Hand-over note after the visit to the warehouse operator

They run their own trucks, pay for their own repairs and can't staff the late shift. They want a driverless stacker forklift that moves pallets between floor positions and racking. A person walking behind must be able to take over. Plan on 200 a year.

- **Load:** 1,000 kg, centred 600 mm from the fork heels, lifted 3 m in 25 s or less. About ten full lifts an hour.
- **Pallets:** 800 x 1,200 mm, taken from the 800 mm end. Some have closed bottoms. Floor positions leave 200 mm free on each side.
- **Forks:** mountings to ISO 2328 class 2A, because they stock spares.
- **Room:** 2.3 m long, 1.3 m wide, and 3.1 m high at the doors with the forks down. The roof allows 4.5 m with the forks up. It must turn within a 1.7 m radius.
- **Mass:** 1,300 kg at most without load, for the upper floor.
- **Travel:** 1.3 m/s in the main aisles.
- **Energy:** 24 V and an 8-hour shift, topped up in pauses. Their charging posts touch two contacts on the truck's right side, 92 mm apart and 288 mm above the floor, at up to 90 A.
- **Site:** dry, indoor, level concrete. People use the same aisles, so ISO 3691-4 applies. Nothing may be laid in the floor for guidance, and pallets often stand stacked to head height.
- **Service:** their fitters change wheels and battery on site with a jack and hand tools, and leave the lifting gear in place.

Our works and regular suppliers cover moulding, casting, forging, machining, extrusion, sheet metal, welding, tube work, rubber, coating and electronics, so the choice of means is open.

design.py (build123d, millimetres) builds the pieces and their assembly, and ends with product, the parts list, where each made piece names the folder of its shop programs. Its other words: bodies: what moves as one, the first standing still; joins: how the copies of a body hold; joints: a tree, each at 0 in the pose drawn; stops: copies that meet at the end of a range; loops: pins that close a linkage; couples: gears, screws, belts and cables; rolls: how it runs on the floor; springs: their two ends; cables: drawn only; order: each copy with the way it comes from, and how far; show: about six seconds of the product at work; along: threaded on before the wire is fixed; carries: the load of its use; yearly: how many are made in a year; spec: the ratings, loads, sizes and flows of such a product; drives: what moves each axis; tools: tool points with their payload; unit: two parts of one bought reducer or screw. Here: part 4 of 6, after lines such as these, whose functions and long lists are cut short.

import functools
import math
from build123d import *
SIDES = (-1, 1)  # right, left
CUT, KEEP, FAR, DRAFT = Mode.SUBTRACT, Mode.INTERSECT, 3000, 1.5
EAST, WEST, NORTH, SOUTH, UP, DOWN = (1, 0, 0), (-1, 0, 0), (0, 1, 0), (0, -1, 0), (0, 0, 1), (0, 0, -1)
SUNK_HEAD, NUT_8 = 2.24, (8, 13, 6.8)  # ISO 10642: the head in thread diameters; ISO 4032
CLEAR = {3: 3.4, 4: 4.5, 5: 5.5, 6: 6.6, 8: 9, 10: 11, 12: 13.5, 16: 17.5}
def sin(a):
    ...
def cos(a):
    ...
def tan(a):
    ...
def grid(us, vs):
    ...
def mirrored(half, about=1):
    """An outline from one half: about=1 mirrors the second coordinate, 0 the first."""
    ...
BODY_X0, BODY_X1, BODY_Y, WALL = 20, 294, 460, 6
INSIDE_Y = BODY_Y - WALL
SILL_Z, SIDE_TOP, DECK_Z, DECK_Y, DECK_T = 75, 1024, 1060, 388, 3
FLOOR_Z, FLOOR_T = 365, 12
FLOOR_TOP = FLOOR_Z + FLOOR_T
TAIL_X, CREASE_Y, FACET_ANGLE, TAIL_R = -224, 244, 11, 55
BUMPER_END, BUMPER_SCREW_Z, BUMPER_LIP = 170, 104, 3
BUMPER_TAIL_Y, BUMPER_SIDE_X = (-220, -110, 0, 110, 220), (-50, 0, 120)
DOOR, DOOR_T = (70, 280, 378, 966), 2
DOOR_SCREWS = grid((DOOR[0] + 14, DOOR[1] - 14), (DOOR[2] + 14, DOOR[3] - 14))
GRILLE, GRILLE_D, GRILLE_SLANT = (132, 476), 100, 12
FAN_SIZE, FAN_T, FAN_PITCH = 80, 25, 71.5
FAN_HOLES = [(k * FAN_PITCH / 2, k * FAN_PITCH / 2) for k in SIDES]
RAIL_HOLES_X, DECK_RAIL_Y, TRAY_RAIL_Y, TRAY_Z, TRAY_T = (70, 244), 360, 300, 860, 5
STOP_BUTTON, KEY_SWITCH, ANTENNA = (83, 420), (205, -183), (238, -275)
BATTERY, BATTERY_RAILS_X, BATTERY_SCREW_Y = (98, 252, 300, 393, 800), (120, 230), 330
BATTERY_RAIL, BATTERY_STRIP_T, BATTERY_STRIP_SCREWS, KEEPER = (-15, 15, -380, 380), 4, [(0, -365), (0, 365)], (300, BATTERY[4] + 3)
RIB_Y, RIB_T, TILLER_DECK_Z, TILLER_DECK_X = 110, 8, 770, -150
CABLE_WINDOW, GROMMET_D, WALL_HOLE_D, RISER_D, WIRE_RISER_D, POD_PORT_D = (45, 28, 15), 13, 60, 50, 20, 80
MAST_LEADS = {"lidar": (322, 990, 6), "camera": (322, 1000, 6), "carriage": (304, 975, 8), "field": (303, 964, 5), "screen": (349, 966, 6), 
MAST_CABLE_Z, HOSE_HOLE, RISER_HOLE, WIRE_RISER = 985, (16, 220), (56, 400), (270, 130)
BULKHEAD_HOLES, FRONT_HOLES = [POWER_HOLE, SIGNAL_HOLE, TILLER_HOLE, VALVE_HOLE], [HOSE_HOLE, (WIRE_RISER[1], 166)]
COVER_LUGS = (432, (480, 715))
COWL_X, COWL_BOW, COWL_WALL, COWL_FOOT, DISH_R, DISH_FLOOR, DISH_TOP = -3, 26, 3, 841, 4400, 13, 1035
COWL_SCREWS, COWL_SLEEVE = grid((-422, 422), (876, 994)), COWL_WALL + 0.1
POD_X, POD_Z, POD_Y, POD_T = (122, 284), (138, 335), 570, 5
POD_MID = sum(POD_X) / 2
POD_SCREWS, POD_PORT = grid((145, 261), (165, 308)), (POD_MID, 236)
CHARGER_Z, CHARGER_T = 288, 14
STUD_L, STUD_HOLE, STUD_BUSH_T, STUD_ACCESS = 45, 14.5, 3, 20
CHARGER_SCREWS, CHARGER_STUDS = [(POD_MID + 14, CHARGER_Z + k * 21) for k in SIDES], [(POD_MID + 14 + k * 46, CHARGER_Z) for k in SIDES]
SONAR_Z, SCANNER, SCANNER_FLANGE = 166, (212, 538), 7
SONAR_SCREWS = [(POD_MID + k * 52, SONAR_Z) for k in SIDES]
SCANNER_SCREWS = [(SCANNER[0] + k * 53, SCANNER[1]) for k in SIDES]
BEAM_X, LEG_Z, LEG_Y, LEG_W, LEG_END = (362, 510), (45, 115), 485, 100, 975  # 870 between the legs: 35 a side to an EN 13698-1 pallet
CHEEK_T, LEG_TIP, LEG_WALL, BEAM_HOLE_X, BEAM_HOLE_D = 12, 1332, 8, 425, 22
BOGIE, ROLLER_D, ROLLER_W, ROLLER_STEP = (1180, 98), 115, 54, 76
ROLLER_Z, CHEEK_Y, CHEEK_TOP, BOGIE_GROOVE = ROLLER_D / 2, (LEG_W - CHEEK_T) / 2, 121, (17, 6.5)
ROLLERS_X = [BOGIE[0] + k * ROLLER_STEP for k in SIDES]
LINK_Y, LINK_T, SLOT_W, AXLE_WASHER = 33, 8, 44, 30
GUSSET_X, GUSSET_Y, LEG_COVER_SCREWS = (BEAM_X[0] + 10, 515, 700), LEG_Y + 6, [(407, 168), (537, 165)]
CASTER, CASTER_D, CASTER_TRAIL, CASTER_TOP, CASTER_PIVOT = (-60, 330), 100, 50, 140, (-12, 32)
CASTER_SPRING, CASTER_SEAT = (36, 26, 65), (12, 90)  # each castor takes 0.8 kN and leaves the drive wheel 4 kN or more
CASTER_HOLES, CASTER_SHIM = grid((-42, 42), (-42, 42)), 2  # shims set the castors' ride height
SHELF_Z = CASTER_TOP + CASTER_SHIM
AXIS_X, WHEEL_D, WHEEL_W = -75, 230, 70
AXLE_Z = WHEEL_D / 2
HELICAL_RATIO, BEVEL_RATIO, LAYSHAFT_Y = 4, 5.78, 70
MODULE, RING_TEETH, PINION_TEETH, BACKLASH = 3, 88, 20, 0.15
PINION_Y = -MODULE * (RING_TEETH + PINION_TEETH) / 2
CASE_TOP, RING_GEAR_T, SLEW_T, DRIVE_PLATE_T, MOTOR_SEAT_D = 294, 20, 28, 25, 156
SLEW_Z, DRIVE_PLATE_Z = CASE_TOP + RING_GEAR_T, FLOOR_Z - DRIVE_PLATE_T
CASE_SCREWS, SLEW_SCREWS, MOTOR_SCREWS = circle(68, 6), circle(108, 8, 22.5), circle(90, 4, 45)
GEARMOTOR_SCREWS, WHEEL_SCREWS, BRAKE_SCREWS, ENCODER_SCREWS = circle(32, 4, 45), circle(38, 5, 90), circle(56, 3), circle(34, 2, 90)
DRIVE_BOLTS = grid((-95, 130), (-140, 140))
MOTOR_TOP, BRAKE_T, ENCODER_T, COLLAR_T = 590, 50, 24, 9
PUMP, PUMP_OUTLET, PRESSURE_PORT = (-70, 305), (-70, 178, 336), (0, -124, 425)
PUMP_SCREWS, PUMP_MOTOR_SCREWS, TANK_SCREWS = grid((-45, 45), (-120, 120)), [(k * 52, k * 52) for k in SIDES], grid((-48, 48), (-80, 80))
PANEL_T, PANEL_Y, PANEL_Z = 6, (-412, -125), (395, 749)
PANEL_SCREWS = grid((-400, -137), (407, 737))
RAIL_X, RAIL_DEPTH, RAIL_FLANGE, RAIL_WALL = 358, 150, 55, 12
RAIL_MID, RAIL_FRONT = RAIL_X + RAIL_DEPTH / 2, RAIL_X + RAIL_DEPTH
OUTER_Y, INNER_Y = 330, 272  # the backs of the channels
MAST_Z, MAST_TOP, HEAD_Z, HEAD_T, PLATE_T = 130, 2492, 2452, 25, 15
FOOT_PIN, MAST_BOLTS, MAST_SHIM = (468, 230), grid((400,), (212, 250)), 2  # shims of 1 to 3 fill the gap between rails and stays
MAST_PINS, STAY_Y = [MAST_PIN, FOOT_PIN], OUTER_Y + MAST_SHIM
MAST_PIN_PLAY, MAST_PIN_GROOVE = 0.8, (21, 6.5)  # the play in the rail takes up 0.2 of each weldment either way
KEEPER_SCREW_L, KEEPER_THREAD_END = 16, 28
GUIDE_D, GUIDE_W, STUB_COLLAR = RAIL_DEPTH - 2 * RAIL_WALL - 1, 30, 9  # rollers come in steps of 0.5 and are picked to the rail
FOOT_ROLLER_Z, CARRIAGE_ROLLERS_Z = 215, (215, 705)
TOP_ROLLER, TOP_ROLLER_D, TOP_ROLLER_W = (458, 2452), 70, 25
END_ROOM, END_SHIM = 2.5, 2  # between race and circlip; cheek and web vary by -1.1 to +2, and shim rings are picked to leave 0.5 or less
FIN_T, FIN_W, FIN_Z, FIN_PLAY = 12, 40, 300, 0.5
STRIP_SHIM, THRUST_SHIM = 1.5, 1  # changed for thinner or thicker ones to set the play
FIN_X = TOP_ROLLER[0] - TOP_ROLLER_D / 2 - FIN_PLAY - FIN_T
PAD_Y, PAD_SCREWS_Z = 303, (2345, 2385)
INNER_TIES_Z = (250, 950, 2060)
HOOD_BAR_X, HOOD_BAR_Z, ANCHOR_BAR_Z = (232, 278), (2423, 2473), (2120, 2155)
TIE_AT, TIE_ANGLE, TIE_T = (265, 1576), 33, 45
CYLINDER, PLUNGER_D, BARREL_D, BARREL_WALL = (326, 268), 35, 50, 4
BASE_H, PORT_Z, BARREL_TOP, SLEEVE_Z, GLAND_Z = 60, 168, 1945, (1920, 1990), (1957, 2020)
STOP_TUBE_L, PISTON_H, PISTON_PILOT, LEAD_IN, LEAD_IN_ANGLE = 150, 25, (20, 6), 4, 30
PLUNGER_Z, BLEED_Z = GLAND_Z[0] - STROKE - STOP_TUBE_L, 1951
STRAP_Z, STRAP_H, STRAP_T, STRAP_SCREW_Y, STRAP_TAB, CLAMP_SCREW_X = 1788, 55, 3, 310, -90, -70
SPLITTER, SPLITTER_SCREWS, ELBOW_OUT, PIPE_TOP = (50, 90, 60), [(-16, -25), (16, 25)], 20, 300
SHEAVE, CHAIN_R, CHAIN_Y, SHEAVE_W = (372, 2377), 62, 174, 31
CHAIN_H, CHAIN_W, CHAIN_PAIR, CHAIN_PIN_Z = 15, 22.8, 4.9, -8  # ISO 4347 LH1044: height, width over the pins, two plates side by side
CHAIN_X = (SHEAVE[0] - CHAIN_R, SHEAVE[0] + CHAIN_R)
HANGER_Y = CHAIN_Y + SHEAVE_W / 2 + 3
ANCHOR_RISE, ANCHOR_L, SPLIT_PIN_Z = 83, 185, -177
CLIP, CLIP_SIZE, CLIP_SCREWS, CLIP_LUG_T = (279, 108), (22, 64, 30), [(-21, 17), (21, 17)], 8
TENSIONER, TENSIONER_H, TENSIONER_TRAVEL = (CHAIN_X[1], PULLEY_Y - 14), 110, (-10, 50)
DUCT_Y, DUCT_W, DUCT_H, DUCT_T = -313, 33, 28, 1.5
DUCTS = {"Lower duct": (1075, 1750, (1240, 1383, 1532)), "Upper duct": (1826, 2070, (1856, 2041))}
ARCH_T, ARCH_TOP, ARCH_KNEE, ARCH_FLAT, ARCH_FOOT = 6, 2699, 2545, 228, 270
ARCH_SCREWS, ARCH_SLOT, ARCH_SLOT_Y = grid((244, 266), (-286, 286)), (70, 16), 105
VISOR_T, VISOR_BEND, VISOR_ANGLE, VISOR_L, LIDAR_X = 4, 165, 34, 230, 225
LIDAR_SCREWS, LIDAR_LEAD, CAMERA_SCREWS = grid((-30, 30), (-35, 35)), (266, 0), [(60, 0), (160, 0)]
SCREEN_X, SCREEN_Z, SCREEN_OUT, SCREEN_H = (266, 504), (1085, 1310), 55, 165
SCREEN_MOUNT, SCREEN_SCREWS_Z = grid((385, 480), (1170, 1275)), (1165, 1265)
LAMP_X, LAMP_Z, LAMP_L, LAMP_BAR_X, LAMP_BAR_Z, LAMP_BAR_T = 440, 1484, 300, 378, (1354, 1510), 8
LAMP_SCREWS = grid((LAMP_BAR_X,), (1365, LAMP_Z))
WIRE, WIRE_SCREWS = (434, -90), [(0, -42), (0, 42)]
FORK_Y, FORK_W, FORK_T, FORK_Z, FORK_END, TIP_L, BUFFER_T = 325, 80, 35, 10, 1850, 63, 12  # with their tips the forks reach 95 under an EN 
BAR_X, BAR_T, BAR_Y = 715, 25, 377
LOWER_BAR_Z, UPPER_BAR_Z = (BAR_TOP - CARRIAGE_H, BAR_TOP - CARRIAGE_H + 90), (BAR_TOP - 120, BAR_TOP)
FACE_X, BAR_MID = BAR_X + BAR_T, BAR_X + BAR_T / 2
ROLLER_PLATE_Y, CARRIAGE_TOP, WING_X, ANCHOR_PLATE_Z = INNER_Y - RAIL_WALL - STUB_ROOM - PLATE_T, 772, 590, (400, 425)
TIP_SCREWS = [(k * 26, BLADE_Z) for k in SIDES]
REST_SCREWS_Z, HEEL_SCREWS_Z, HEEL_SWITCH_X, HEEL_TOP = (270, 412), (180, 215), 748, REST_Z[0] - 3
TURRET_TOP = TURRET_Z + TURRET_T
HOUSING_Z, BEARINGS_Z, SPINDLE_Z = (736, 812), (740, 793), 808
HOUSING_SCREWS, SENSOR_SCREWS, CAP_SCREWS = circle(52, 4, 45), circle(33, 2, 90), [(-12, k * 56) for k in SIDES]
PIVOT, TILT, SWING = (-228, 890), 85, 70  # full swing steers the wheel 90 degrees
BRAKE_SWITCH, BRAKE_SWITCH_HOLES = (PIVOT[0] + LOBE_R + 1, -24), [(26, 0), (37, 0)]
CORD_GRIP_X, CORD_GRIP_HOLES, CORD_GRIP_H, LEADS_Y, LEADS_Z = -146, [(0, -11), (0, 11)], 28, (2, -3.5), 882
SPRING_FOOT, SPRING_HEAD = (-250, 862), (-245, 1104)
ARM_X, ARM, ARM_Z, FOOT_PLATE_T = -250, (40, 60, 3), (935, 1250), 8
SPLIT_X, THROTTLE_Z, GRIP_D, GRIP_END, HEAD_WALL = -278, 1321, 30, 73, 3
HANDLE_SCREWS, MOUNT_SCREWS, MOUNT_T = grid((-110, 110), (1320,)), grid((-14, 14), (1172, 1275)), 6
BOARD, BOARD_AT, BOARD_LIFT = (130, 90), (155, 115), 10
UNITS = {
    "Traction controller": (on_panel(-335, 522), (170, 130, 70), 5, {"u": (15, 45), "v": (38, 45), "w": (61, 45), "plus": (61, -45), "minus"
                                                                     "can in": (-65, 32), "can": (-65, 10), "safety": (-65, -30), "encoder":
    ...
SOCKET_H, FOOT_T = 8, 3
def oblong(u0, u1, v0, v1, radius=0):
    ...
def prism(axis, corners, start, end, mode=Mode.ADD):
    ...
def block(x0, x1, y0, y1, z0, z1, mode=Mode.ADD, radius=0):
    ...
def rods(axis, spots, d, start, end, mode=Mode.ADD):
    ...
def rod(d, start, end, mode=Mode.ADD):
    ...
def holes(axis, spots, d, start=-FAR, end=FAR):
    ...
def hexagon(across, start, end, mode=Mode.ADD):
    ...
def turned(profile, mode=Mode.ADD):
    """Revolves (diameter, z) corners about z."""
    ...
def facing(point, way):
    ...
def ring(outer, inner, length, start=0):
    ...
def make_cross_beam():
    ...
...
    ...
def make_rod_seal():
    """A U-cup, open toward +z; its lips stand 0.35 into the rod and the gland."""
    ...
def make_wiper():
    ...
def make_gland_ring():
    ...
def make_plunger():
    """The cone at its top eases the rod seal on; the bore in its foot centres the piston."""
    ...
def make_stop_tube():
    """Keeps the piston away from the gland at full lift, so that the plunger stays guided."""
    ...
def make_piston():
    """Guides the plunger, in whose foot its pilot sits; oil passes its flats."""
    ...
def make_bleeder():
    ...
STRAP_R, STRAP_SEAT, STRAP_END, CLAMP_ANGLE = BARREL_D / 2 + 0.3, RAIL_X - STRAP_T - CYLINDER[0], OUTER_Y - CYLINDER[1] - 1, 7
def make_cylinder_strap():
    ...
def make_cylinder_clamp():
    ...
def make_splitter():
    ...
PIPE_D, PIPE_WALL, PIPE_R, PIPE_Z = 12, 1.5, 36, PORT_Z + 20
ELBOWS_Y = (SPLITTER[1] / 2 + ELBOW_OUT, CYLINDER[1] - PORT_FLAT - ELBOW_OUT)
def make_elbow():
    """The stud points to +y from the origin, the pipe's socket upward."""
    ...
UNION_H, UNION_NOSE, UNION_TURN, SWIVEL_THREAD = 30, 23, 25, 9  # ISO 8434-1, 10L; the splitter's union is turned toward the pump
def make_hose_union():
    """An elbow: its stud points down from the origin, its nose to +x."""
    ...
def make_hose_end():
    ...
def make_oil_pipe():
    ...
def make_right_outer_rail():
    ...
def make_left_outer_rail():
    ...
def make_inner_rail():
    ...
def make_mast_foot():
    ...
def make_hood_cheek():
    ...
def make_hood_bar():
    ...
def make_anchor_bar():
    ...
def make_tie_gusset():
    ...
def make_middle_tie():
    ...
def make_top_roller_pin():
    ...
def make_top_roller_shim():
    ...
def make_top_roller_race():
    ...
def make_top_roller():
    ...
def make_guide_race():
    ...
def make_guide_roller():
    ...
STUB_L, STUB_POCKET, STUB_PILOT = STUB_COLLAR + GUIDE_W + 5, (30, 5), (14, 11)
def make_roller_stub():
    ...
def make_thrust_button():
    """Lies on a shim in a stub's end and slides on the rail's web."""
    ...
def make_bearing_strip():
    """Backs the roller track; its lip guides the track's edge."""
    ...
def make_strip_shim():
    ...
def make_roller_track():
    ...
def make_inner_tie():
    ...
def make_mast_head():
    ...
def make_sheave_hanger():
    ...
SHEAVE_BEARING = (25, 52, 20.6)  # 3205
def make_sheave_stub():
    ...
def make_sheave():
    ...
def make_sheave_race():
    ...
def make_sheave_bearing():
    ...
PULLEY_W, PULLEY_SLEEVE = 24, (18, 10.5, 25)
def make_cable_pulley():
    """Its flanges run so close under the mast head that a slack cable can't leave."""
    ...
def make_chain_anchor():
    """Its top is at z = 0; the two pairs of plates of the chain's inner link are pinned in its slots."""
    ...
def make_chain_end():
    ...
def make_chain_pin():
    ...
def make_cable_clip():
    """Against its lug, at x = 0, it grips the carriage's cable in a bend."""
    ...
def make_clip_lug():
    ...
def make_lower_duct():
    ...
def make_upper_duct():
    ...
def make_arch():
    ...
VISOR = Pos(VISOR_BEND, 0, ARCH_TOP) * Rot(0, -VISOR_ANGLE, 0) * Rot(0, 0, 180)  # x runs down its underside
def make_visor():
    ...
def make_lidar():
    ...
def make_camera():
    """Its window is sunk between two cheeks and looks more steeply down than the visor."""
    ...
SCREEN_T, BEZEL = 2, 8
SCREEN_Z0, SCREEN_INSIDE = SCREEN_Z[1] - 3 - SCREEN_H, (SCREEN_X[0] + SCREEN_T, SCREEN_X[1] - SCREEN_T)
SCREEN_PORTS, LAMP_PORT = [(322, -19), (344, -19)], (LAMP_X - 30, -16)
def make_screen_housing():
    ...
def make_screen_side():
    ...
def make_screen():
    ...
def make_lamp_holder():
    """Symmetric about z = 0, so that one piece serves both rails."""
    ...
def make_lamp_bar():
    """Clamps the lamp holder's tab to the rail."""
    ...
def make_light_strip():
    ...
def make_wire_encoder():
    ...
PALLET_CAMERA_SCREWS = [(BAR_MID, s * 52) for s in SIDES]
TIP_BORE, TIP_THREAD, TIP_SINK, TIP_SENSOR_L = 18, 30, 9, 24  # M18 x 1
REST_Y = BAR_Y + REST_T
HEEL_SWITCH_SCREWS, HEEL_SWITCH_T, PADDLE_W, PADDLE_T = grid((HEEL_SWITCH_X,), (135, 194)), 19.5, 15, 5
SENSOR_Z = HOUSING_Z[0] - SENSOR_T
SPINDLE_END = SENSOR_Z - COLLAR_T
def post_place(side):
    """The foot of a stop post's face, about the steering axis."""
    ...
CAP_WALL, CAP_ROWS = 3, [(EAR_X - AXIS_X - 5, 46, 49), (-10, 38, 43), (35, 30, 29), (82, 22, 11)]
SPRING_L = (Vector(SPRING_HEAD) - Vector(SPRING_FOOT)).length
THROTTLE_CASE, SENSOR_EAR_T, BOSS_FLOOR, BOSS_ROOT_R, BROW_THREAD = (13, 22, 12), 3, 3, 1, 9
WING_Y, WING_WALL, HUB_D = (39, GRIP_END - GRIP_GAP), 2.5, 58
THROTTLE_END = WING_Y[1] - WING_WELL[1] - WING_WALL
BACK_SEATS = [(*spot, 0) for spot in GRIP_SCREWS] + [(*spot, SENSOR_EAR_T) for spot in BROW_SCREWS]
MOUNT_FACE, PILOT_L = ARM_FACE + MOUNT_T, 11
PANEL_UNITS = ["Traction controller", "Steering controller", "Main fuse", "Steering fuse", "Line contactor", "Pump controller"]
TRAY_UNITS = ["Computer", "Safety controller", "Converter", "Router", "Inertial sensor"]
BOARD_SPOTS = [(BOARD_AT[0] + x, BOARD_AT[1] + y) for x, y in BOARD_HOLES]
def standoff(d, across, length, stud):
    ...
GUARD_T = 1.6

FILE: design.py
def make_fan_guard():
    with BuildPart() as p:
        for d in range(FAN_SIZE - 2, 10, -12):
            add(ring(d, d - 2 * GUARD_T, GUARD_T))
        with Locations(*[Pos(0, 0, GUARD_T / 2) * Rot(0, 0, a) for a in (45, 135)]):
            Box(FAN_SIZE + 16, 2 * GUARD_T, GUARD_T)
        eyes = FAN_HOLES + [(x, -y) for x, y in FAN_HOLES]
        rods("z", eyes, 8, 0, GUARD_T)
        holes("z", eyes, CLEAR[4])
    return p.part


def make_speaker():
    with BuildPart() as p:
        block(-FAN_SIZE / 2, FAN_SIZE / 2, -FAN_SIZE / 2, FAN_SIZE / 2, 0, 3, radius=4)
        turned([(0, 3), (74, 3), (44, 18), (44, 32), (0, 32)])
        turned([(0, 0), (68, 0), (24, 13), (0, 13)], CUT)
        holes("z", FAN_HOLES, CLEAR[4])
    return p.part


# ================================================================ standard parts
CAP_HEADS = {3: (5.5, 2.5), 4: (7, 3), 5: (8.5, 4), 6: (10, 5), 8: (13, 6), 10: (16, 8), 12: (18, 10), 16: (24, 14)}
BUTTON_HEADS = {4: (7.6, 2.2, 2.5), 5: (9.5, 2.75, 3), 6: (10.5, 3.3, 4), 8: (14, 4.4, 5), 10: (17.5, 5.5, 6)}


@functools.cache
def make_screw(standard, d, length):
    with BuildPart() as p:
        if standard == "ISO4762":
            rod(CAP_HEADS[d][0], 0, d)
            hexagon(CAP_HEADS[d][1], 0.45 * d, d, CUT)
        elif standard == "ISO7380":
            head, high, key = BUTTON_HEADS[d]
            turned([(0, 0), (head, 0), (head, 0.15 * high), (0.8 * head, 0.65 * high), (0.5 * head, high), (0, high)])
            hexagon(key, 0.35 * high, high, CUT)
        elif standard == "ISO10642":
            turned([(0, 0), (SUNK_HEAD * d, 0), (0, -SUNK_HEAD * d / 2)])
        elif standard == "TAPPING":
            turned([(0, 0), (2 * d, 0), (2 * d, 0.7 * d, 0.3 * d), (0, 0.7 * d)])
        rod(d, -length, 0)
        if standard in ("ISO10642", "ISO4026"):
            hexagon(0.6 * d if standard == "ISO10642" else d / 2, -0.35 * d, 0, CUT)
    return p.part


@functools.cache
def make_nut(d, across, high):
    with BuildPart() as p:
        hexagon(across, 0, high)
        rod(d, 0, high, CUT)
    return p.part


def make_thumb_screw():
    with BuildPart() as p:
        turned([(0, -16), (5, -16), (5, 0), (10, 0), (10, 7.5), (20, 7.5, 0.5), (20, 11.5, 0.5), (0, 11.5)])
    return p.part


def make_split_pin(d=3.6, bolt=16, eye=7.1):
    """ISO 1234, 4 x 25. The eye stands on z = 0; the legs are bent apart behind the bolt."""
    with BuildPart() as p:
        for side, tail in ((1, 9), (-1, 5)):
            bend = bolt + d * tan(30)
            with BuildLine(Plane.XZ) as leg:
                FilletPolyline((side * 0.04, 0.8), (side * 0.04, -bend), (side * (tail + 2) * sin(60), -bend - (tail + 2) * cos(60)), radius=d)
            with BuildSketch(Plane.XY.offset(0.8)) as wire:
                Circle(d / 2)
                with Locations((side * (0.04 - d), 0)):
                    Rectangle(2 * d, 2 * d, mode=CUT)
            sweep(wire.sketch, leg.line)
        rods("y", [(0, eye / 2)], eye, -1.2, 1.2)
        holes("y", [(0, eye / 2)], eye - d)
    return p.part


def make_shaft_circlip(groove, t, lug, back, eye, gap):
    """DIN 471, as it sits in its groove; the ring thins toward its lugs."""
    inner, across = groove / 2, gap / 2 + eye
    with BuildPart() as p:
        rods("z", [(0, 0.2 * back)], groove + 1.6 * back, 0, t)
        block(-across - eye, across + eye, -groove, -0.6 * inner, 0, t)
        rod(groove + 2 * lug, 0, t, KEEP)
        rod(groove, 0, t, CUT)
        block(-gap / 2, gap / 2, -groove, 0, 0, t, CUT)
        fillet(p.edges().filter_by(Axis.Z).filter_by(lambda e: e.center().Y < -1), 0.15 * back)
        holes("z", grid((-across, across), (-math.sqrt((inner + lug - eye) ** 2 - across ** 2),)), eye)
    return p.part


def make_bore_circlip(groove=55, t=2, lug=6.7, back=4.7, eye=2.5, gap=7.6):
    """DIN 472."""
    reach, across = groove / 2 - lug + eye, gap / 2 + eye
    with BuildPart() as p:
        rod(groove, 0, t)
        holes("z", [(0, -0.2 * back)], groove - 1.6 * back)
        eyes = grid((-across, across), (-math.sqrt(reach ** 2 - across ** 2),))
        rods("z", eyes, 2 * eye + 1, 0, t)
        block(-gap / 2, gap / 2, -groove, 0, 0, t, CUT)
        holes("z", eyes, eye)
    return p.part


def make_grommet(t, hole=GROMMET_D):
    with BuildPart() as p:
        rim = hole + (2 if hole <= WIRE_RISER_D else 3)
        turned(mirrored([(hole - 7, t / 2 + 3), (rim, t / 2 + 3, 1), (rim, t / 2), (hole, t / 2)]))
    return p.part


def make_cable_entry():
    """A split rubber insert for the window in the front wall; it grips each cable."""
    with BuildPart() as p:
        a, b, r = CABLE_WINDOW
        prism("x", oblong(-a, a, -b, b, r), -WALL / 2, WALL / 2)
        for k in SIDES:
            prism("x", oblong(-a - 1.5, a + 1.5, -b - 1.5, b + 1.5, r + 1.5), k * WALL / 2, k * (WALL / 2 + 2))
        for y, z, d in MAST_LEADS.values():
            holes("x", [(OUTER_Y - y, z - MAST_CABLE_Z)], d)
    return p.part


STUD_FLANGE = 1


def make_weld_stud(length):
    with BuildPart() as p:
        rod(7, 0, STUD_FLANGE)
        rod(4, 0, length)
    return p.part


# ================================================================ places
def out(side):
    return (0, side, 0)


def flipped(side, y=0, z=0, x=0):
    """A piece drawn for the left side, turned over about x for the right."""
    return Pos(x, side * y, z) * Rot(0 if side > 0 else 180, 0, 0)


def pair_at(y, x=0, z=0):
    return [Pos(x, s * y, z) for s in SIDES]


def outward(x, y, z, sense=1):
    """On both sides, with z pointing out of the truck, or into it."""
    return [facing((x, s * y, z), out(s * sense)) for s in SIDES]


def sideways(spots, y, sense=1, sides=SIDES):
    return [facing((x, s * y, z), out(s * sense)) for s in sides for x, z in spots]


def upright(spots, z, way=UP, about=(0, 0)):
    return [facing((about[0] + x, about[1] + y, z), way) for x, y in spots]


def lengthwise(spots, x, way):
    return [facing((x, y, z), way) for y, z in spots]


STEER = (AXIS_X, 0)
WHEEL_AT = facing((AXIS_X, 0, AXLE_Z), NORTH)
PINION_AT = Pos(AXIS_X, PINION_Y, 0) * Rot(0, 0, 180 / PINION_TEETH)
CYLINDERS = [(CYLINDER[0], s * CYLINDER[1]) for s in SIDES]
ROLLER_SPOTS = [(x, s * LEG_Y) for s in SIDES for x in ROLLERS_X]
ANCHORS = [(x, s * CHAIN_Y, top + ANCHOR_RISE) for x, top in zip(CHAIN_X, (ANCHOR_BAR_Z[1], ANCHOR_PLATE_Z[1])) for s in SIDES]
STUBS = outward(RAIL_MID, INNER_Y, FOOT_ROLLER_Z) + sideways(grid((RAIL_MID,), CARRIAGE_ROLLERS_Z), ROLLER_PLATE_Y + PLATE_T)
TOP_PINS = outward(TOP_ROLLER[0], OUTER_Y + PLATE_T, TOP_ROLLER[1])
TOP_GRIP = PLATE_T + RAIL_WALL + 6
SHEAVES = outward(SHEAVE[0], HANGER_Y, SHEAVE[1], -1)
SHEAVE_END = 6 + SHEAVE_BEARING[2]
GRILLES = [place * Rot(0, 0, turn) for place, turn in zip(outward(GRILLE[0], BODY_Y, GRILLE[1], -1), (0, 90))]
SPRING_WAY = Vector(SPRING_HEAD[0] - SPRING_FOOT[0], 0, SPRING_HEAD[1] - SPRING_FOOT[1]) / SPRING_L
SPRING_AT = Location(Plane((SPRING_HEAD[0], 0, SPRING_HEAD[1]), x_dir=-SPRING_WAY, z_dir=NORTH))
DECK_DEVICES = [shoulder(s, *STOP_BUTTON) for s in SIDES] + [Pos(*KEY_SWITCH, DECK_Z), Pos(*ANTENNA, DECK_Z)]
DUCT_SCREWS = [(DUCT_Y, z) for *_, zs in DUCTS.values() for z in zs]
WASHER_T, THIN_WASHER_T, NUT_H = 2.5, 1.6, 14.8
COWL_FACE, PULLEY_SEAT = COWL_X + COWL_WALL - COWL_SLEEVE, SHEAVES[1] * Pos(0, 0, SHEAVE_END + WASHER_T)
LIDAR_Z, PORT_FACE = ARCH_TOP + VISOR_T, CYLINDER[1] - PORT_FLAT
CASTERS, MAST_FACE = pair_at(CASTER[1], CASTER[0]), STAY_Y + 2 * PLATE_T
LUG_SPOTS = grid((-COVER_LUGS[0], COVER_LUGS[0]), COVER_LUGS[1])
CLAMP_SPOTS, CLAMP_Y = [(CYLINDER[0] + CLAMP_SCREW_X, STRAP_Z)], CYLINDER[1] - STRAP_R
TERMINALS = sideways(CHARGER_STUDS, POD_Y - POD_T, -1, (-1,))  # bush, nut, lug, washer and a second nut: the lug is clamped between metal
LUG_SEAT = STUD_BUSH_T + NUT_8[2] + LUG_T
STOP_POSTS = [Pos(*STEER, TILLER_DECK_Z + FLOOR_T) * post_place(s) for s in SIDES]
TENSIONER_AT, PRESSURE_AT = Pos(*TENSIONER, ANCHOR_PLATE_Z[1]), Pos(*PUMP) * Pos(*PRESSURE_PORT)
UNIONS = [Pos(CYLINDER[0], 0, MAST_Z + SPLITTER[2]) * Rot(0, 0, 180 - UNION_TURN), Pos(*PUMP_OUTLET) * Rot(180, 0, 0)]
HOSE_ENDS = [place * facing((UNION_NOSE - SWIVEL_THREAD, 0, UNION_H), EAST) for place in UNIONS]


def at_rollers(y):
    """Both ends of each load roller, with z pointing away from its middle."""
    return [facing((x, mid + k * y, ROLLER_Z), out(k)) for x, mid in ROLLER_SPOTS for k in SIDES]


def unit_screws(names):
    return [UNITS[n][0] * Pos(k * (UNITS[n][1][0] / 2 + 7), 0, FOOT_T) for n in names for k in SIDES]


CAP, BUTTON = "ISO4762", "ISO7380"
# Machine screws go in with a medium threadlocker; the glands and bleeders with thread sealant.
SCREWS = {
    "Door screw": (BUTTON, 6, 10, sideways(DOOR_SCREWS, BODY_Y + DOOR_T)),
    "Deck screw": (BUTTON, 6, 12, upright(grid(RAIL_HOLES_X, (-DECK_RAIL_Y, DECK_RAIL_Y)), DECK_Z)),
    "Tray screw": (CAP, 6, 12, upright(grid(RAIL_HOLES_X, (-TRAY_RAIL_Y, TRAY_RAIL_Y)), TRAY_Z + TRAY_T)),
    "Bumper screw": (BUTTON, 6, 10, lengthwise(grid(BUMPER_TAIL_Y, (BUMPER_SCREW_Z,)), TAIL_X - BUMPER_LIP, WEST) + sideways(grid(BUMPER_SIDE_X, (BUMPER_SCREW_Z,)), BODY_Y + BUMPER_LIP)),
    "Pod screw": (CAP, 8, 16, sideways(POD_SCREWS, INSIDE_Y, -1)),
    "Cowl screw": (BUTTON, 8, 16, lengthwise(COWL_SCREWS, COWL_FACE - THIN_WASHER_T, WEST)),
    "Leg cover screw": (BUTTON, 6, 12, sideways(LEG_COVER_SCREWS, GUSSET_Y + 12)),
    "Mast bolt": (CAP, 12, 45, sideways(MAST_BOLTS, MAST_FACE)),
    "Keeper screw": ("ISO4026", 6, KEEPER_SCREW_L, [facing((x, s * (MAST_FACE - PLATE_T / 2), z + MAST_PIN_GROOVE[0] / 2 + KEEPER_SCREW_L), UP) for s in SIDES for x, z in MAST_PINS]),
    "Caster screw": (CAP, 10, 20, [p for s in SIDES for p in upright(CASTER_HOLES, CASTER_TOP - 6, DOWN, (CASTER[0], s * CASTER[1]))]),
    "Axle screw": (BUTTON, 10, 20, at_rollers(LINK_Y + LINK_T / 2 + WASHER_T)),
    "Bogie screw": ("ISO4026", 6, 12, upright([(BOGIE[0], s * LEG_Y + k * CHEEK_Y) for s in SIDES for k in SIDES], BOGIE[1] + BOGIE_GROOVE[0] / 2 + 12)),
    "Drive bolt": (CAP, 12, 30, upright(DRIVE_BOLTS, FLOOR_TOP, UP, STEER)),
    "Slew screw": (CAP, 8, 35, upright(SLEW_SCREWS, SLEW_Z + 12, DOWN, STEER)),
    "Case screw": (CAP, 8, 60, upright(CASE_SCREWS, SLEW_Z + SLEW_T, UP, STEER)),
    "Motor screw": (CAP, 8, 25, upright(MOTOR_SCREWS, FLOOR_TOP, UP, STEER)),
    "Gearmotor screw": (CAP, 6, 35, upright(GEARMOTOR_SCREWS, DRIVE_PLATE_Z, DOWN, (AXIS_X, PINION_Y))),
    "Pinion screw": (CAP, 6, 16, upright([(AXIS_X, PINION_Y)], PINION_Z - 2, DOWN)),
    "Wheel screw": (CAP, 10, 25, [WHEEL_AT * p for p in upright(WHEEL_SCREWS, -7, DOWN)]),
    "Brake screw": (CAP, 6, 60, upright(BRAKE_SCREWS, BRAKE_TOP, UP, STEER)),
    "Encoder screw": (CAP, 4, 8, upright(ENCODER_SCREWS, BRAKE_TOP + 2, UP, STEER)),
    "Hub screw": ("ISO4026", 4, 6, lengthwise([(0, ENCODER_TOP - COLLAR_T / 2)], AXIS_X - 12, WEST)),
    "Pump screw": (CAP, 8, 20, upright(PUMP_SCREWS, FLOOR_TOP + 8, UP, PUMP)),
    "Pump motor screw": (CAP, 6, 20, upright(PUMP_MOTOR_SCREWS, PUMP_MOTOR_Z[0] + 8, UP, PUMP)),
    "Tank screw": (CAP, 5, 16, upright(TANK_SCREWS, FLOOR_TOP + 8, UP, PUMP)),
    "Panel screw": (CAP, 6, 12, lengthwise(PANEL_SCREWS, BODY_X0 - PANEL_T, WEST)),
    "Controller screw": (CAP, 5, 8, unit_screws(PANEL_UNITS)),
    "Module screw": (CAP, 4, 8, unit_screws(TRAY_UNITS)),
    "Junction screw": (CAP, 4, 10, unit_screws(["Junction box"])),
    "Board screw": (CAP, 3, 6, upright(BOARD_SPOTS, TRAY_Z + TRAY_T + BOARD_LIFT + 1.6)),
    "Battery screw": (CAP, 8, 20, upright(grid(BATTERY_RAILS_X, (-BATTERY_SCREW_Y, BATTERY_SCREW_Y)), BATTERY[3] + 5)),
    "Slide screw": ("ISO10642", 5, 12, [p for x in BATTERY_RAILS_X for p in upright(BATTERY_STRIP_SCREWS, BATTERY[3], UP, (x, 0))]),
    "Fuse screw": (CAP, 5, 12, unit_screws(["Charge fuse"])),
    "Cylinder screw": (CAP, 12, 30, upright(CYLINDERS, LEG_Z[1], DOWN)),
    "Plunger screw": (CAP, 12, 45, upright(CYLINDERS, HEAD_Z + HEAD_T)),
    "Piston screw": (CAP, 12, 55, upright(CYLINDERS, PLUNGER_Z - PISTON_H, DOWN)),
    "Strap screw": (BUTTON, 6, 16, lengthwise(grid((-STRAP_SCREW_Y, STRAP_SCREW_Y), (STRAP_Z - 14, STRAP_Z + 14)), RAIL_X - 2 * STRAP_T, WEST)),
    "Clamp screw": (BUTTON, 6, 12, sideways(CLAMP_SPOTS, CLAMP_Y + STRAP_T)),
    "Strip screw": (CAP, 6, 30, lengthwise(grid((-PAD_Y, PAD_Y), PAD_SCREWS_Z), RAIL_X, WEST)),
    "Splitter screw": (CAP, 6, 70, upright(SPLITTER_SCREWS, MAST_Z + SPLITTER[2], UP, (CYLINDER[0], 0))),
    "Wire encoder screw": (CAP, 5, 12, upright(WIRE_SCREWS, MAST_Z + 4, UP, WIRE)),
    "Sheave screw": (BUTTON, 10, 20, [SHEAVES[0] * Pos(0, 0, SHEAVE_END + WASHER_T)]),
    "Pulley screw": (CAP, 10, 45, [PULLEY_SEAT * Pos(0, 0, PULLEY_SLEEVE[2] + WASHER_T)]),
    "Clip screw": (CAP, 5, 30, lengthwise([(CLIP[1] + y, ANCHOR_BAR_Z[1] + z) for y, z in CLIP_SCREWS], CLIP[0] - CLIP_SIZE[0], WEST)),
    "Duct screw": (BUTTON, 5, 35, lengthwise(DUCT_SCREWS, RAIL_X - DUCT_H, WEST)),
    "Arch screw": (CAP, 6, 60, upright(ARCH_SCREWS, HOOD_BAR_Z[0] - THIN_WASHER_T, DOWN)),
    "Lidar screw": (BUTTON, 6, 12, upright(LIDAR_SCREWS[:2], ARCH_TOP, DOWN, (LIDAR_X, 0))),
    "Visor screw": (BUTTON, 6, 20, upright(LIDAR_SCREWS[2:], ARCH_TOP - ARCH_T, DOWN, (LIDAR_X, 0))),
    "Camera screw": (BUTTON, 5, 12, [VISOR * Pos(x, y, VISOR_T) for x, y in CAMERA_SCREWS]),
    "Housing screw": (BUTTON, 6, 12, sideways(SCREEN_MOUNT, OUTER_Y + SCREEN_T, sides=(-1,))),
    "Screen screw": (BUTTON, 4, 10, [p for x, way in zip(SCREEN_X, (WEST, EAST)) for p in lengthwise(grid((18 - SCREEN_OUT - OUTER_Y,), SCREEN_SCREWS_Z), x, way)]),
    "Lamp screw": (BUTTON, 5, 16, sideways(LAMP_SCREWS, OUTER_Y + LAMP_BAR_T)),
    "Backrest screw": (BUTTON, 10, 25, sideways(grid((BAR_MID,), REST_SCREWS_Z), REST_Y)),
    "Heel screw": (BUTTON, 8, 16, sideways(grid((BAR_MID,), HEEL_SCREWS_Z), BAR_Y + 6)),
    "Switch screw": (BUTTON, 5, 25, sideways(HEEL_SWITCH_SCREWS, BAR_Y + 6 + HEEL_SWITCH_T)),
    "Tip screw": (CAP, 8, 70, lengthwise([(s * FORK_Y + y, z) for s in SIDES for y, z in TIP_SCREWS], FORK_END + TIP_L - TIP_SINK, EAST)),
    "Pallet camera screw": (CAP, 5, 12, upright(PALLET_CAMERA_SCREWS, LOWER_BAR_Z[1] + 4)),
    "Flange screw": (CAP, 8, 20, upright(HOUSING_SCREWS, TILLER_DECK_Z + FLOOR_T + 10, UP, STEER)),
    "Sensor screw": (CAP, 5, 25, upright(SENSOR_SCREWS, SENSOR_Z, DOWN, STEER)),
    "Collar screw": ("ISO4026", 4, 8, lengthwise([(0, SPINDLE_END + COLLAR_T / 2)], AXIS_X - 18, WEST)),
    "Brake switch screw": (CAP, 4, 10, upright(BRAKE_SWITCH_HOLES, TURRET_TOP + 4, UP, BRAKE_SWITCH)),
    "Grip screw": (CAP, 4, 35, upright(CORD_GRIP_HOLES, TURRET_TOP + CORD_GRIP_H, UP, (CORD_GRIP_X, 0))),
    "Cap screw": (CAP, 5, 12, upright(CAP_SCREWS, TURRET_TOP + CAP_WALL, UP, STEER)),
    "Arm screw": (BUTTON, 5, 8, lengthwise(MOUNT_SCREWS, MOUNT_FACE + BOSS_FLOOR, EAST)),
    "Wing screw": (CAP, 3, 8, outward(SPLIT_X, THROTTLE_END + WING_WALL, THROTTLE_Z)),
    "Head screw": ("TAPPING", 3.5, 13, [facing((SPLIT_X - tip - BOSS_FLOOR, y, z), WEST) for y, z, tip in BACK_SEATS] + lengthwise(HANDLE_SCREWS, SPLIT_X + BOSS_FLOOR, EAST)),
    "Charger screw": (BUTTON, 5, 16, sideways(CHARGER_SCREWS, POD_Y + CHARGER_T - CHARGER_SINK, sides=(-1,))),
    "Sonar screw": (BUTTON, 4, 8, sideways(SONAR_SCREWS, POD_Y + 3)),
    "Scanner screw": (CAP, 5, 12, upright([(x, s * y) for s in SIDES for x, y in SCANNER_SCREWS], POD_Z[0] - SCANNER_FLANGE, DOWN)),
}


def screws(name):
    return [place * make_screw(*SCREWS[name][:3]) for place in SCREWS[name][3]]


def copies(piece, places):
    return [place * piece for place in places]


def within(places, *inner):
    return [place * i for place in places for i in inner]


if __name__ == "__main__":
    assembly = Compound(children=[
        # chassis
        Location() * make_cross_beam(),  # Cross beam-1
        *copies(make_leg(), pair_at(LEG_Y, BEAM_X[1], sum(LEG_Z) / 2)),  # Leg
        *copies(make_leg_end(), pair_at(LEG_Y, LEG_END + CHEEK_T / 2)),  # Leg end
        *copies(make_leg_cheek(), within(pair_at(LEG_Y), Pos(0, -CHEEK_Y))),  # Leg cheek
        *copies(make_left_leg_cheek(), within(pair_at(LEG_Y), Pos(0, CHEEK_Y))),  # Left leg cheek
        *copies(make_leg_nose(), pair_at(LEG_Y, LEG_TIP - CHEEK_T / 2)),  # Leg nose
        *copies(make_leg_gusset(), pair_at(GUSSET_Y)),  # Leg gusset
        Pos(0, -GUSSET_Y - 10, 0) * make_right_leg_cover(),  # Right leg cover-1
        Pos(0, GUSSET_Y + 10, 0) * make_left_leg_cover(),  # Left leg cover-1
        Pos(BODY_X1, 0, 0) * make_front_wall(),  # Front wall-1
        Pos(BODY_X0, 0, 0) * make_bulkhead(),  # Bulkhead-1
        *copies(make_side_plate(), pair_at(BODY_Y - WALL / 2)),  # Side plate
        Pos(0, 0, FLOOR_Z) * make_floor_plate(),  # Floor plate-1
        *copies(make_bay_rib(), pair_at(RIB_Y)),  # Bay rib
        Pos(AXIS_X, 0, TILLER_DECK_Z + FLOOR_T / 2) * make_tiller_deck(),  # Tiller deck-1
        *copies(make_box_rail(), pair_at(TRAY_RAIL_Y, z=TRAY_Z - 4) + pair_at(DECK_RAIL_Y, z=DECK_Z - DECK_T - 4)),  # Box rail
        *copies(make_battery_rail(), [Pos(x, 0, FLOOR_TOP + BATTERY_RAIL_T / 2) for x in BATTERY_RAILS_X]),  # Battery rail
        *copies(make_battery_strip(), [Pos(x, 0, BATTERY[3]) for x in BATTERY_RAILS_X]),  # Battery strip
        Pos(0, *KEEPER) * make_battery_keeper(),  # Battery keeper-1
        *copies(make_caster_web(), pair_at(INSIDE_Y - 100, BODY_X0 + 4)),  # Caster web
        *copies(make_floor_web(), pair_at(STAY_Y + PLATE_T / 2)),  # Floor web

        *copies(make_caster_shelf(), [flipped(s, CASTER[1], SHELF_Z + FLOOR_T / 2, CASTER[0]) for s in SIDES]),  # Caster shelf
        Location() * make_skirt(),  # Skirt-1
        Location() * make_bumper(),  # Bumper-1
        *copies(make_mast_stay(), pair_at(STAY_Y + PLATE_T / 2)),  # Mast stay
        *copies(make_mast_pad(), pair_at(MAST_FACE - PLATE_T / 2)),  # Mast pad
        *copies(make_foot_pad(), pair_at(MAST_FACE - PLATE_T / 2)),  # Foot pad
        *copies(make_mast_shim(), pair_at(OUTER_Y + MAST_SHIM / 2)),  # Mast shim
        *copies(make_mast_pin(), sideways(MAST_PINS, MAST_FACE)),  # Mast pin
        # covers
        Location() * make_deck(),  # Deck-1
        *copies(make_door(), pair_at(BODY_Y + DOOR_T / 2)),  # Door
        Location() * make_blue_cover(),  # Blue cover-1
        *copies(make_cover_insert(), [recess_floor(s).location * Pos(0, 0, -s) for s in SIDES]),  # Cover insert
        *copies(make_cover_lug(), [flipped(s, COVER_LUGS[0], z, BODY_X0) for s in SIDES for z in COVER_LUGS[1]]),  # Cover lug
        *copies(ring(6, 5, 8, -8), lengthwise(LUG_SPOTS, BODY_X0, EAST)),  # Lug insert
        *copies(make_thumb_screw(), lengthwise(LUG_SPOTS, BODY_X0 + WALL, EAST)),  # Lug screw
        Location() * make_cowl(),  # Cowl-1
        *copies(standoff(8, 13, BODY_X0 - COWL_X - COWL_WALL, 14), lengthwise(COWL_SCREWS, BODY_X0, WEST)),  # Cowl standoff
        *copies(make_nut(*NUT_8), lengthwise(COWL_SCREWS, BODY_X0 + WALL, EAST)),  # Standoff nut
        *copies(ring(16, 8.4, THIN_WASHER_T), lengthwise(COWL_SCREWS, COWL_FACE, WEST)),  # Cowl washer
        *copies(make_grommet(WALL, WALL_HOLE_D), lengthwise(BULKHEAD_HOLES, BODY_X0 + WALL / 2, EAST) + lengthwise(FRONT_HOLES, BODY_X1 - WALL / 2, EAST)),  # Wall grommet
        *copies(make_grommet(FLOOR_T, RISER_D), pair_at(RISER_HOLE[1], RISER_HOLE[0], FLOOR_Z + FLOOR_T / 2)),  # Riser grommet
        Pos(*WIRE_RISER, FLOOR_Z + FLOOR_T / 2) * make_grommet(FLOOR_T, WIRE_RISER_D),  # Floor grommet-1
        *copies(make_grommet(WALL, POD_PORT_D), sideways([POD_PORT], BODY_Y - WALL / 2)),  # Port grommet
        *copies(ring(11, 8.4, COWL_SLEEVE), lengthwise(COWL_SCREWS, COWL_X + COWL_WALL, WEST)),  # Cowl sleeve
        *copies(make_cable_entry(), [Pos(BODY_X1 - WALL / 2, s * OUTER_Y, MAST_CABLE_Z) * Rot(0, 0, 180 * (s > 0)) for s in SIDES]),  # Cable entry
        # side pods
        Pos(POD_MID, -BODY_Y, 0) * Rot(0, 0, 180) * make_right_pod(),  # Right pod-1
        Pos(POD_MID, BODY_Y, 0) * make_left_pod(),  # Left pod-1
        *copies(make_pod_lid(), [flipped(s, z=POD_Z[1] - POD_T / 2) for s in SIDES]),  # Pod lid
        *copies(make_pod_floor(), [flipped(s, z=POD_Z[0] + POD_T / 2) for s in SIDES]),  # Pod floor
        *copies(make_pod_back(), pair_at(BODY_Y + 4)),  # Pod back
        Pos(0, -POD_Y, 0) * make_charging_plate(),  # Charging plate-1
        *copies(make_charging_stud(), sideways(CHARGER_STUDS, POD_Y + CHARGER_T, sides=(-1,))),  # Charging stud
        *copies(make_charging_bush(), TERMINALS),  # Charging bush
        *copies(make_nut(*NUT_8), within(TERMINALS, Pos(0, 0, STUD_BUSH_T), Pos(0, 0, LUG_SEAT + THIN_WASHER_T))),  # Charging nut
        *copies(make_charging_lug(), within(TERMINALS, Pos(0, 0, LUG_SEAT) * Rot(0, 0, 90) * Rot(180, 0, 0))),  # Charging lug
        *copies(ring(16, 8.4, THIN_WASHER_T), within(TERMINALS, Pos(0, 0, LUG_SEAT))),  # Charging washer
        *copies(make_grommet(POD_T), pair_at(EDGE_LEAD[1], EDGE_LEAD[0], POD_Z[0] + POD_T / 2)),  # Pod grommet
        *copies(make_sonar(), outward(POD_MID, POD_Y, SONAR_Z)),  # Sonar
        *copies(make_scanner(), pair_at(SCANNER[1], SCANNER[0], POD_Z[0])),  # Scanner
        # free wheels
        *copies(make_load_roller(), [facing((x, y, ROLLER_Z), NORTH) for x, y in ROLLER_SPOTS]),  # Load roller
        *copies(make_roller_axle(), [facing((x, y, ROLLER_Z), NORTH) for x, y in ROLLER_SPOTS]),  # Roller axle
        *copies(ring(28.6, 20, 14), at_rollers(ROLLER_W / 2 - 14)),  # Roller inner ring
        *copies(ring(47, 28.7, 14), at_rollers(ROLLER_W / 2 - 14)),  # Roller outer ring
        *copies(make_roller_spacer(), at_rollers(ROLLER_W / 2)),  # Roller spacer
        *copies(ring(AXLE_WASHER, 10.5, WASHER_T), at_rollers(LINK_Y + LINK_T / 2) + within(SHEAVES, Pos(0, 0, SHEAVE_END)) + [PULLEY_SEAT * Pos(0, 0, PULLEY_SLEEVE[2])]),  # Large washer
        *copies(make_bogie_link(), within(pair_at(LEG_Y, *BOGIE), *pair_at(LINK_Y))),  # Bogie link
        *copies(ring(23, 20.02, LINK_T, -LINK_T / 2), within(pair_at(LEG_Y, *BOGIE), *outward(0, LINK_Y, 0)) + outward(PIVOT[0], (ARM[1] - FOOT_PLATE_T) / 2, PIVOT[1])),  # Pivot bush
        *copies(make_bogie_pin(), outward(BOGIE[0], LEG_Y, BOGIE[1])),  # Bogie pin
        *copies(make_caster_shim(), pair_at(CASTER[1], CASTER[0], CASTER_TOP + CASTER_SHIM / 2)),  # Caster shim
        *copies(make_caster_plate(), CASTERS),  # Caster plate
        *copies(make_caster_fork(), CASTERS),  # Caster fork
        *copies(make_caster_arm(), CASTERS),  # Caster arm
        *copies(ring(*CASTER_SPRING), within(CASTERS, facing((CASTER_SEAT[0], 0, CASTER_SEAT[1]), EAST))),  # Caster spring
        *copies(make_caster_wheel(), outward(CASTER[0] - CASTER_TRAIL, CASTER[1], CASTER_D / 2)),  # Caster wheel
        # drive and steering
        Pos(*STEER, DRIVE_PLATE_Z) * make_drive_plate(),  # Drive plate-1
        Pos(*STEER, SLEW_Z) * make_slew_outer(),  # Slew outer ring-1
        Pos(*STEER, SLEW_Z) * make_slew_inner(),  # Slew inner ring-1
        Pos(*STEER, CASE_TOP) * make_ring_gear(),  # Ring gear-1
        PINION_AT * Pos(0, 0, PINION_Z) * make_pinion(),  # Pinion-1
        PINION_AT * make_steering_shaft(),  # Steering shaft-1
        Pos(AXIS_X, PINION_Y, 0) * make_steering_gearmotor(),  # Steering gearmotor-1
        Pos(AXIS_X, PINION_Y, PINION_Z - 2) * ring(28, 6.6, 2),  # Pinion washer-1
        Pos(*STEER) * make_gear_case(),  # Gear case-1
        Pos(*STEER) * make_input_pinion(),  # Input pinion-1
        Pos(AXIS_X, LAYSHAFT_Y, 0) * make_layshaft(),  # Layshaft-1
        WHEEL_AT * make_output_shaft(),  # Output shaft-1
        WHEEL_AT * make_drive_wheel(),  # Drive wheel-1
        Pos(*STEER) * make_traction_stator(),  # Traction stator-1
        Pos(*STEER) * make_traction_rotor(),  # Traction rotor-1
        Pos(*STEER, MOTOR_TOP) * make_brake_body(),  # Brake body-1
        Pos(*STEER, MOTOR_TOP) * make_brake_disc(),  # Brake disc-1
        Pos(*STEER, BRAKE_TOP) * make_encoder_case(),  # Encoder case-1
        Pos(*STEER, BRAKE_TOP) * make_encoder_hub(),  # Encoder hub-1
        # hydraulics
        Pos(*PUMP) * make_pump_block(),  # Pump block-1
        Pos(*PUMP) * make_oil_tank(),  # Oil tank-1
        Pos(*PUMP) * make_pump_motor(),  # Pump motor-1
        PRESSURE_AT * make_pressure_sensor(),  # Pressure sensor-1
        *copies(make_cylinder_base(), [Pos(x, y, MAST_Z) * Rot(0, 0, 180 * (y < 0)) for x, y in CYLINDERS]),  # Cylinder base
        *copies(make_barrel(), upright(CYLINDERS, MAST_Z + BASE_H)),  # Barrel
        *copies(make_gland_sleeve(), upright(CYLINDERS, SLEEVE_Z[0])),  # Gland sleeve
        *copies(make_gland(), upright(CYLINDERS, GLAND_Z[0])),  # Gland
        *copies(make_gland_bush(), upright(CYLINDERS, GLAND_Z[0])),  # Gland bush
        *copies(make_rod_seal(), upright(CYLINDERS, GLAND_Z[0] + SEAL_Z + SEAL_T, DOWN)),  # Rod seal
        *copies(make_wiper(), upright(CYLINDERS, GLAND_Z[1] - WIPER_T)),  # Wiper
        *copies(make_gland_ring(), upright(CYLINDERS, SLEEVE_Z[1] - 2.25)),  # Gland ring
        *copies(make_plunger(), upright(CYLINDERS, PLUNGER_Z)),  # Plunger
        *copies(make_stop_tube(), upright(CYLINDERS, PLUNGER_Z)),  # Stop tube
        *copies(make_piston(), upright(CYLINDERS, PLUNGER_Z - PISTON_H)),  # Piston
        *copies(make_bleeder(), pair_at(CYLINDER[1], CYLINDER[0] - HEAD_D / 2, BLEED_Z)),  # Bleeder
        *copies(make_cylinder_strap(), [flipped(s, CYLINDER[1], STRAP_Z, CYLINDER[0]) for s in SIDES]),  # Cylinder strap
        *copies(make_cylinder_clamp(), [flipped(s, CYLINDER[1], STRAP_Z, CYLINDER[0]) for s in SIDES]),  # Cylinder clamp
        *copies(make_nut(6, 10, 5.2), sideways(CLAMP_SPOTS, CLAMP_Y - STRAP_T, -1)),  # Clamp nut
        Pos(CYLINDER[0], 0, MAST_Z) * make_splitter(),  # Splitter-1
        *copies(make_elbow(), [Pos(CYLINDER[0], s * SPLITTER[1] / 2, PORT_Z) * Rot(0, 0, 180 * (s > 0)) for s in SIDES]),  # Elbow
        *copies(make_elbow(), [Pos(CYLINDER[0], s * PORT_FACE, PORT_Z) * Rot(0, 0, 180 * (s < 0)) for s in SIDES]),  # Burst valve
        *copies(make_hose_union(), UNIONS),  # Hose union
        *copies(make_hose_end(), HOSE_ENDS),  # Hose end
        *copies(make_oil_pipe(), pair_at(sum(ELBOWS_Y) / 2, CYLINDER[0], PIPE_Z)),  # Oil pipe
        # outer mast
        Pos(0, 0, LEG_Z[1]) * make_mast_foot(),  # Mast foot-1
        Pos(0, -OUTER_Y, 0) * make_right_outer_rail(),  # Right outer rail-1
        Pos(0, OUTER_Y, 0) * make_left_outer_rail(),  # Left outer rail-1
        *copies(make_hood_cheek(), pair_at(OUTER_Y + PLATE_T / 2)),  # Hood cheek
        Pos(0, 0, HOOD_BAR_Z[0]) * make_hood_bar(),  # Hood bar-1
        Pos(0, 0, ANCHOR_BAR_Z[0]) * make_anchor_bar(),  # Anchor bar-1
        *copies(make_tie_gusset(), pair_at(OUTER_Y + 5)),  # Tie gusset
        Pos(TIE_AT[0], 0, TIE_AT[1]) * Rot(0, -TIE_ANGLE, 0) * Pos(0, 0, TIE_T / 2) * make_middle_tie(),  # Middle tie-1
        *copies(make_top_roller_pin(), TOP_PINS),  # Top roller pin
        *copies(make_top_roller_shim(), within(TOP_PINS, Pos(0, 0, -TOP_GRIP))),  # Top roller shim
        *copies(make_top_roller_race(), within(TOP_PINS, Pos(0, 0, -TOP_GRIP - TOP_ROLLER_W))),  # Top roller race
        *copies(make_top_roller(), within(TOP_PINS, Pos(0, 0, -TOP_GRIP - TOP_ROLLER_W))),  # Top roller
        *copies(ring(35, 25.1, END_SHIM), within(TOP_PINS, Pos(0, 0, -TOP_GRIP - TOP_ROLLER_W - END_SHIM))),  # End shim
        *copies(make_shaft_circlip(23.9, 1.2, 4.4, 3, 2, 4.2), within(TOP_PINS, Pos(0, 0, -TOP_GRIP - TOP_ROLLER_W - END_ROOM - 1.2)) + [Pos(*STEER, BEARINGS_Z[0] - 1.2)]),  # Shaft circlip
        *copies(make_strip_shim(), pair_at(PAD_Y, RAIL_X + RAIL_WALL + STRIP_SHIM / 2, sum(PAD_SCREWS_Z) / 2)),  # Strip shim
        *copies(make_bearing_strip(), [flipped(s, PAD_Y, sum(PAD_SCREWS_Z) / 2, RAIL_X + RAIL_WALL + STRIP_SHIM) for s in SIDES]),  # Bearing strip
        Pos(CLIP[0] + CLIP_LUG_T / 2, CLIP[1], ANCHOR_BAR_Z[1]) * make_clip_lug(),  # Clip lug-1
        Pos(*CLIP, ANCHOR_BAR_Z[1]) * make_cable_clip(),  # Cable clip-1
        Pos(RAIL_X, DUCT_Y, 0) * make_lower_duct(),  # Lower duct-1
        Pos(RAIL_X, DUCT_Y, 0) * make_upper_duct(),  # Upper duct-1
        *copies(ring(8, 5.3, DUCT_H - DUCT_T), lengthwise(DUCT_SCREWS, RAIL_X, WEST)),  # Duct sleeve
        Location() * make_arch(),  # Arch-1
        *copies(ring(12, 6.4, THIN_WASHER_T), upright(ARCH_SCREWS, HOOD_BAR_Z[0], DOWN)),  # Arch washer
        Location() * make_visor(),  # Visor-1
        Pos(LIDAR_X, 0, LIDAR_Z) * make_lidar(),  # Lidar-1
        VISOR * make_camera(),  # Camera-1
        Pos(0, -OUTER_Y, 0) * make_screen_housing(),  # Screen housing-1
        *copies(make_screen_side(), [Pos(x + k * SCREEN_T / 2, -OUTER_Y, 0) for k, x in zip(SIDES, SCREEN_INSIDE)]),  # Screen side
        *copies(make_grommet(SCREEN_T), upright(SCREEN_PORTS, SCREEN_Z[0] + SCREEN_T / 2, UP, (0, -OUTER_Y)) + upright([LAMP_PORT], SCREEN_Z[1] - SCREEN_T / 2, UP, (0, -OUTER_Y))),  # Screen grommet
        Pos(0, -OUTER_Y, 0) * make_screen(),  # Screen-1
        *copies(make_lamp_holder(), [flipped(-s, -OUTER_Y, LAMP_Z) for s in SIDES]),  # Lamp holder
        *copies(make_lamp_bar(), [Pos(LAMP_BAR_X, s * OUTER_Y) * Rot(0, 0, 180 * (s > 0)) for s in SIDES]),  # Lamp bar
        *copies(make_light_strip(), [flipped(-s, -OUTER_Y, LAMP_Z) for s in SIDES]),  # Light strip
        Pos(*WIRE, MAST_Z) * make_wire_encoder(),  # Wire encoder-1
        # inner mast
        *copies(make_inner_rail(), [Pos(2 * RAIL_MID, -INNER_Y, 0) * Rot(0, 0, 180), Pos(0, INNER_Y, 0)]),  # Inner rail
        *copies(make_roller_track(), pair_at(INNER_Y + FIN_W / 2, FIN_X, FIN_Z)),  # Roller track
        *copies(make_inner_tie(), [Pos(RAIL_X + RAIL_WALL / 2, 0, z) for z in INNER_TIES_Z]),  # Inner tie
        Pos(0, 0, HEAD_Z) * make_mast_head(),  # Mast head-1
        *copies(make_sheave_hanger(), pair_at(HANGER_Y + PLATE_T / 2, *SHEAVE)),  # Sheave hanger
        *copies(make_sheave_stub(), SHEAVES),  # Sheave stub
        *copies(make_sheave(), within(SHEAVES, Pos(0, 0, 3))),  # Sheave
        *copies(make_sheave_race(), within(SHEAVES, Pos(0, 0, 6))),  # Sheave race
        *copies(make_sheave_bearing(), within(SHEAVES, Pos(0, 0, 6))),  # Sheave bearing
        *copies(make_bore_circlip(), within(SHEAVES, Pos(0, 0, SHEAVE_END)) + [Pos(*STEER, SPINDLE_Z)]),  # Bore circlip
        PULLEY_SEAT * Pos(0, 0, (PULLEY_SLEEVE[2] - PULLEY_W) / 2) * make_cable_pulley(),  # Cable pulley-1
        PULLEY_SEAT * ring(*PULLEY_SLEEVE),  # Pulley sleeve-1
        *copies(make_roller_stub(), STUBS),  # Roller stub
        *copies(make_guide_race(), within(STUBS, Pos(0, 0, STUB_COLLAR))),  # Guide race
        *copies(make_guide_roller(), within(STUBS, Pos(0, 0, STUB_COLLAR))),  # Guide roller
        *copies(make_shaft_circlip(37.5, 1.75, 6, 4.4, 2.5, 5.6), within(STUBS, Pos(0, 0, STUB_COLLAR + GUIDE_W))),  # Stub circlip
        *copies(ring(28, 20, THRUST_SHIM), within(STUBS, Pos(0, 0, STUB_L - STUB_POCKET[1]))),  # Thrust shim
        *copies(make_thrust_button(), within(STUBS, Pos(0, 0, STUB_L - STUB_POCKET[1] + THRUST_SHIM))),  # Thrust button
        *copies(make_chain_anchor(), [Pos(*a) for a in ANCHORS]),  # Chain anchor
        *copies(make_chain_end(), [Pos(*a) for a in ANCHORS]),  # Chain end
        *copies(make_chain_pin(), [facing((x, y, z + CHAIN_PIN_Z), NORTH) for x, y, z in ANCHORS]),  # Chain pin
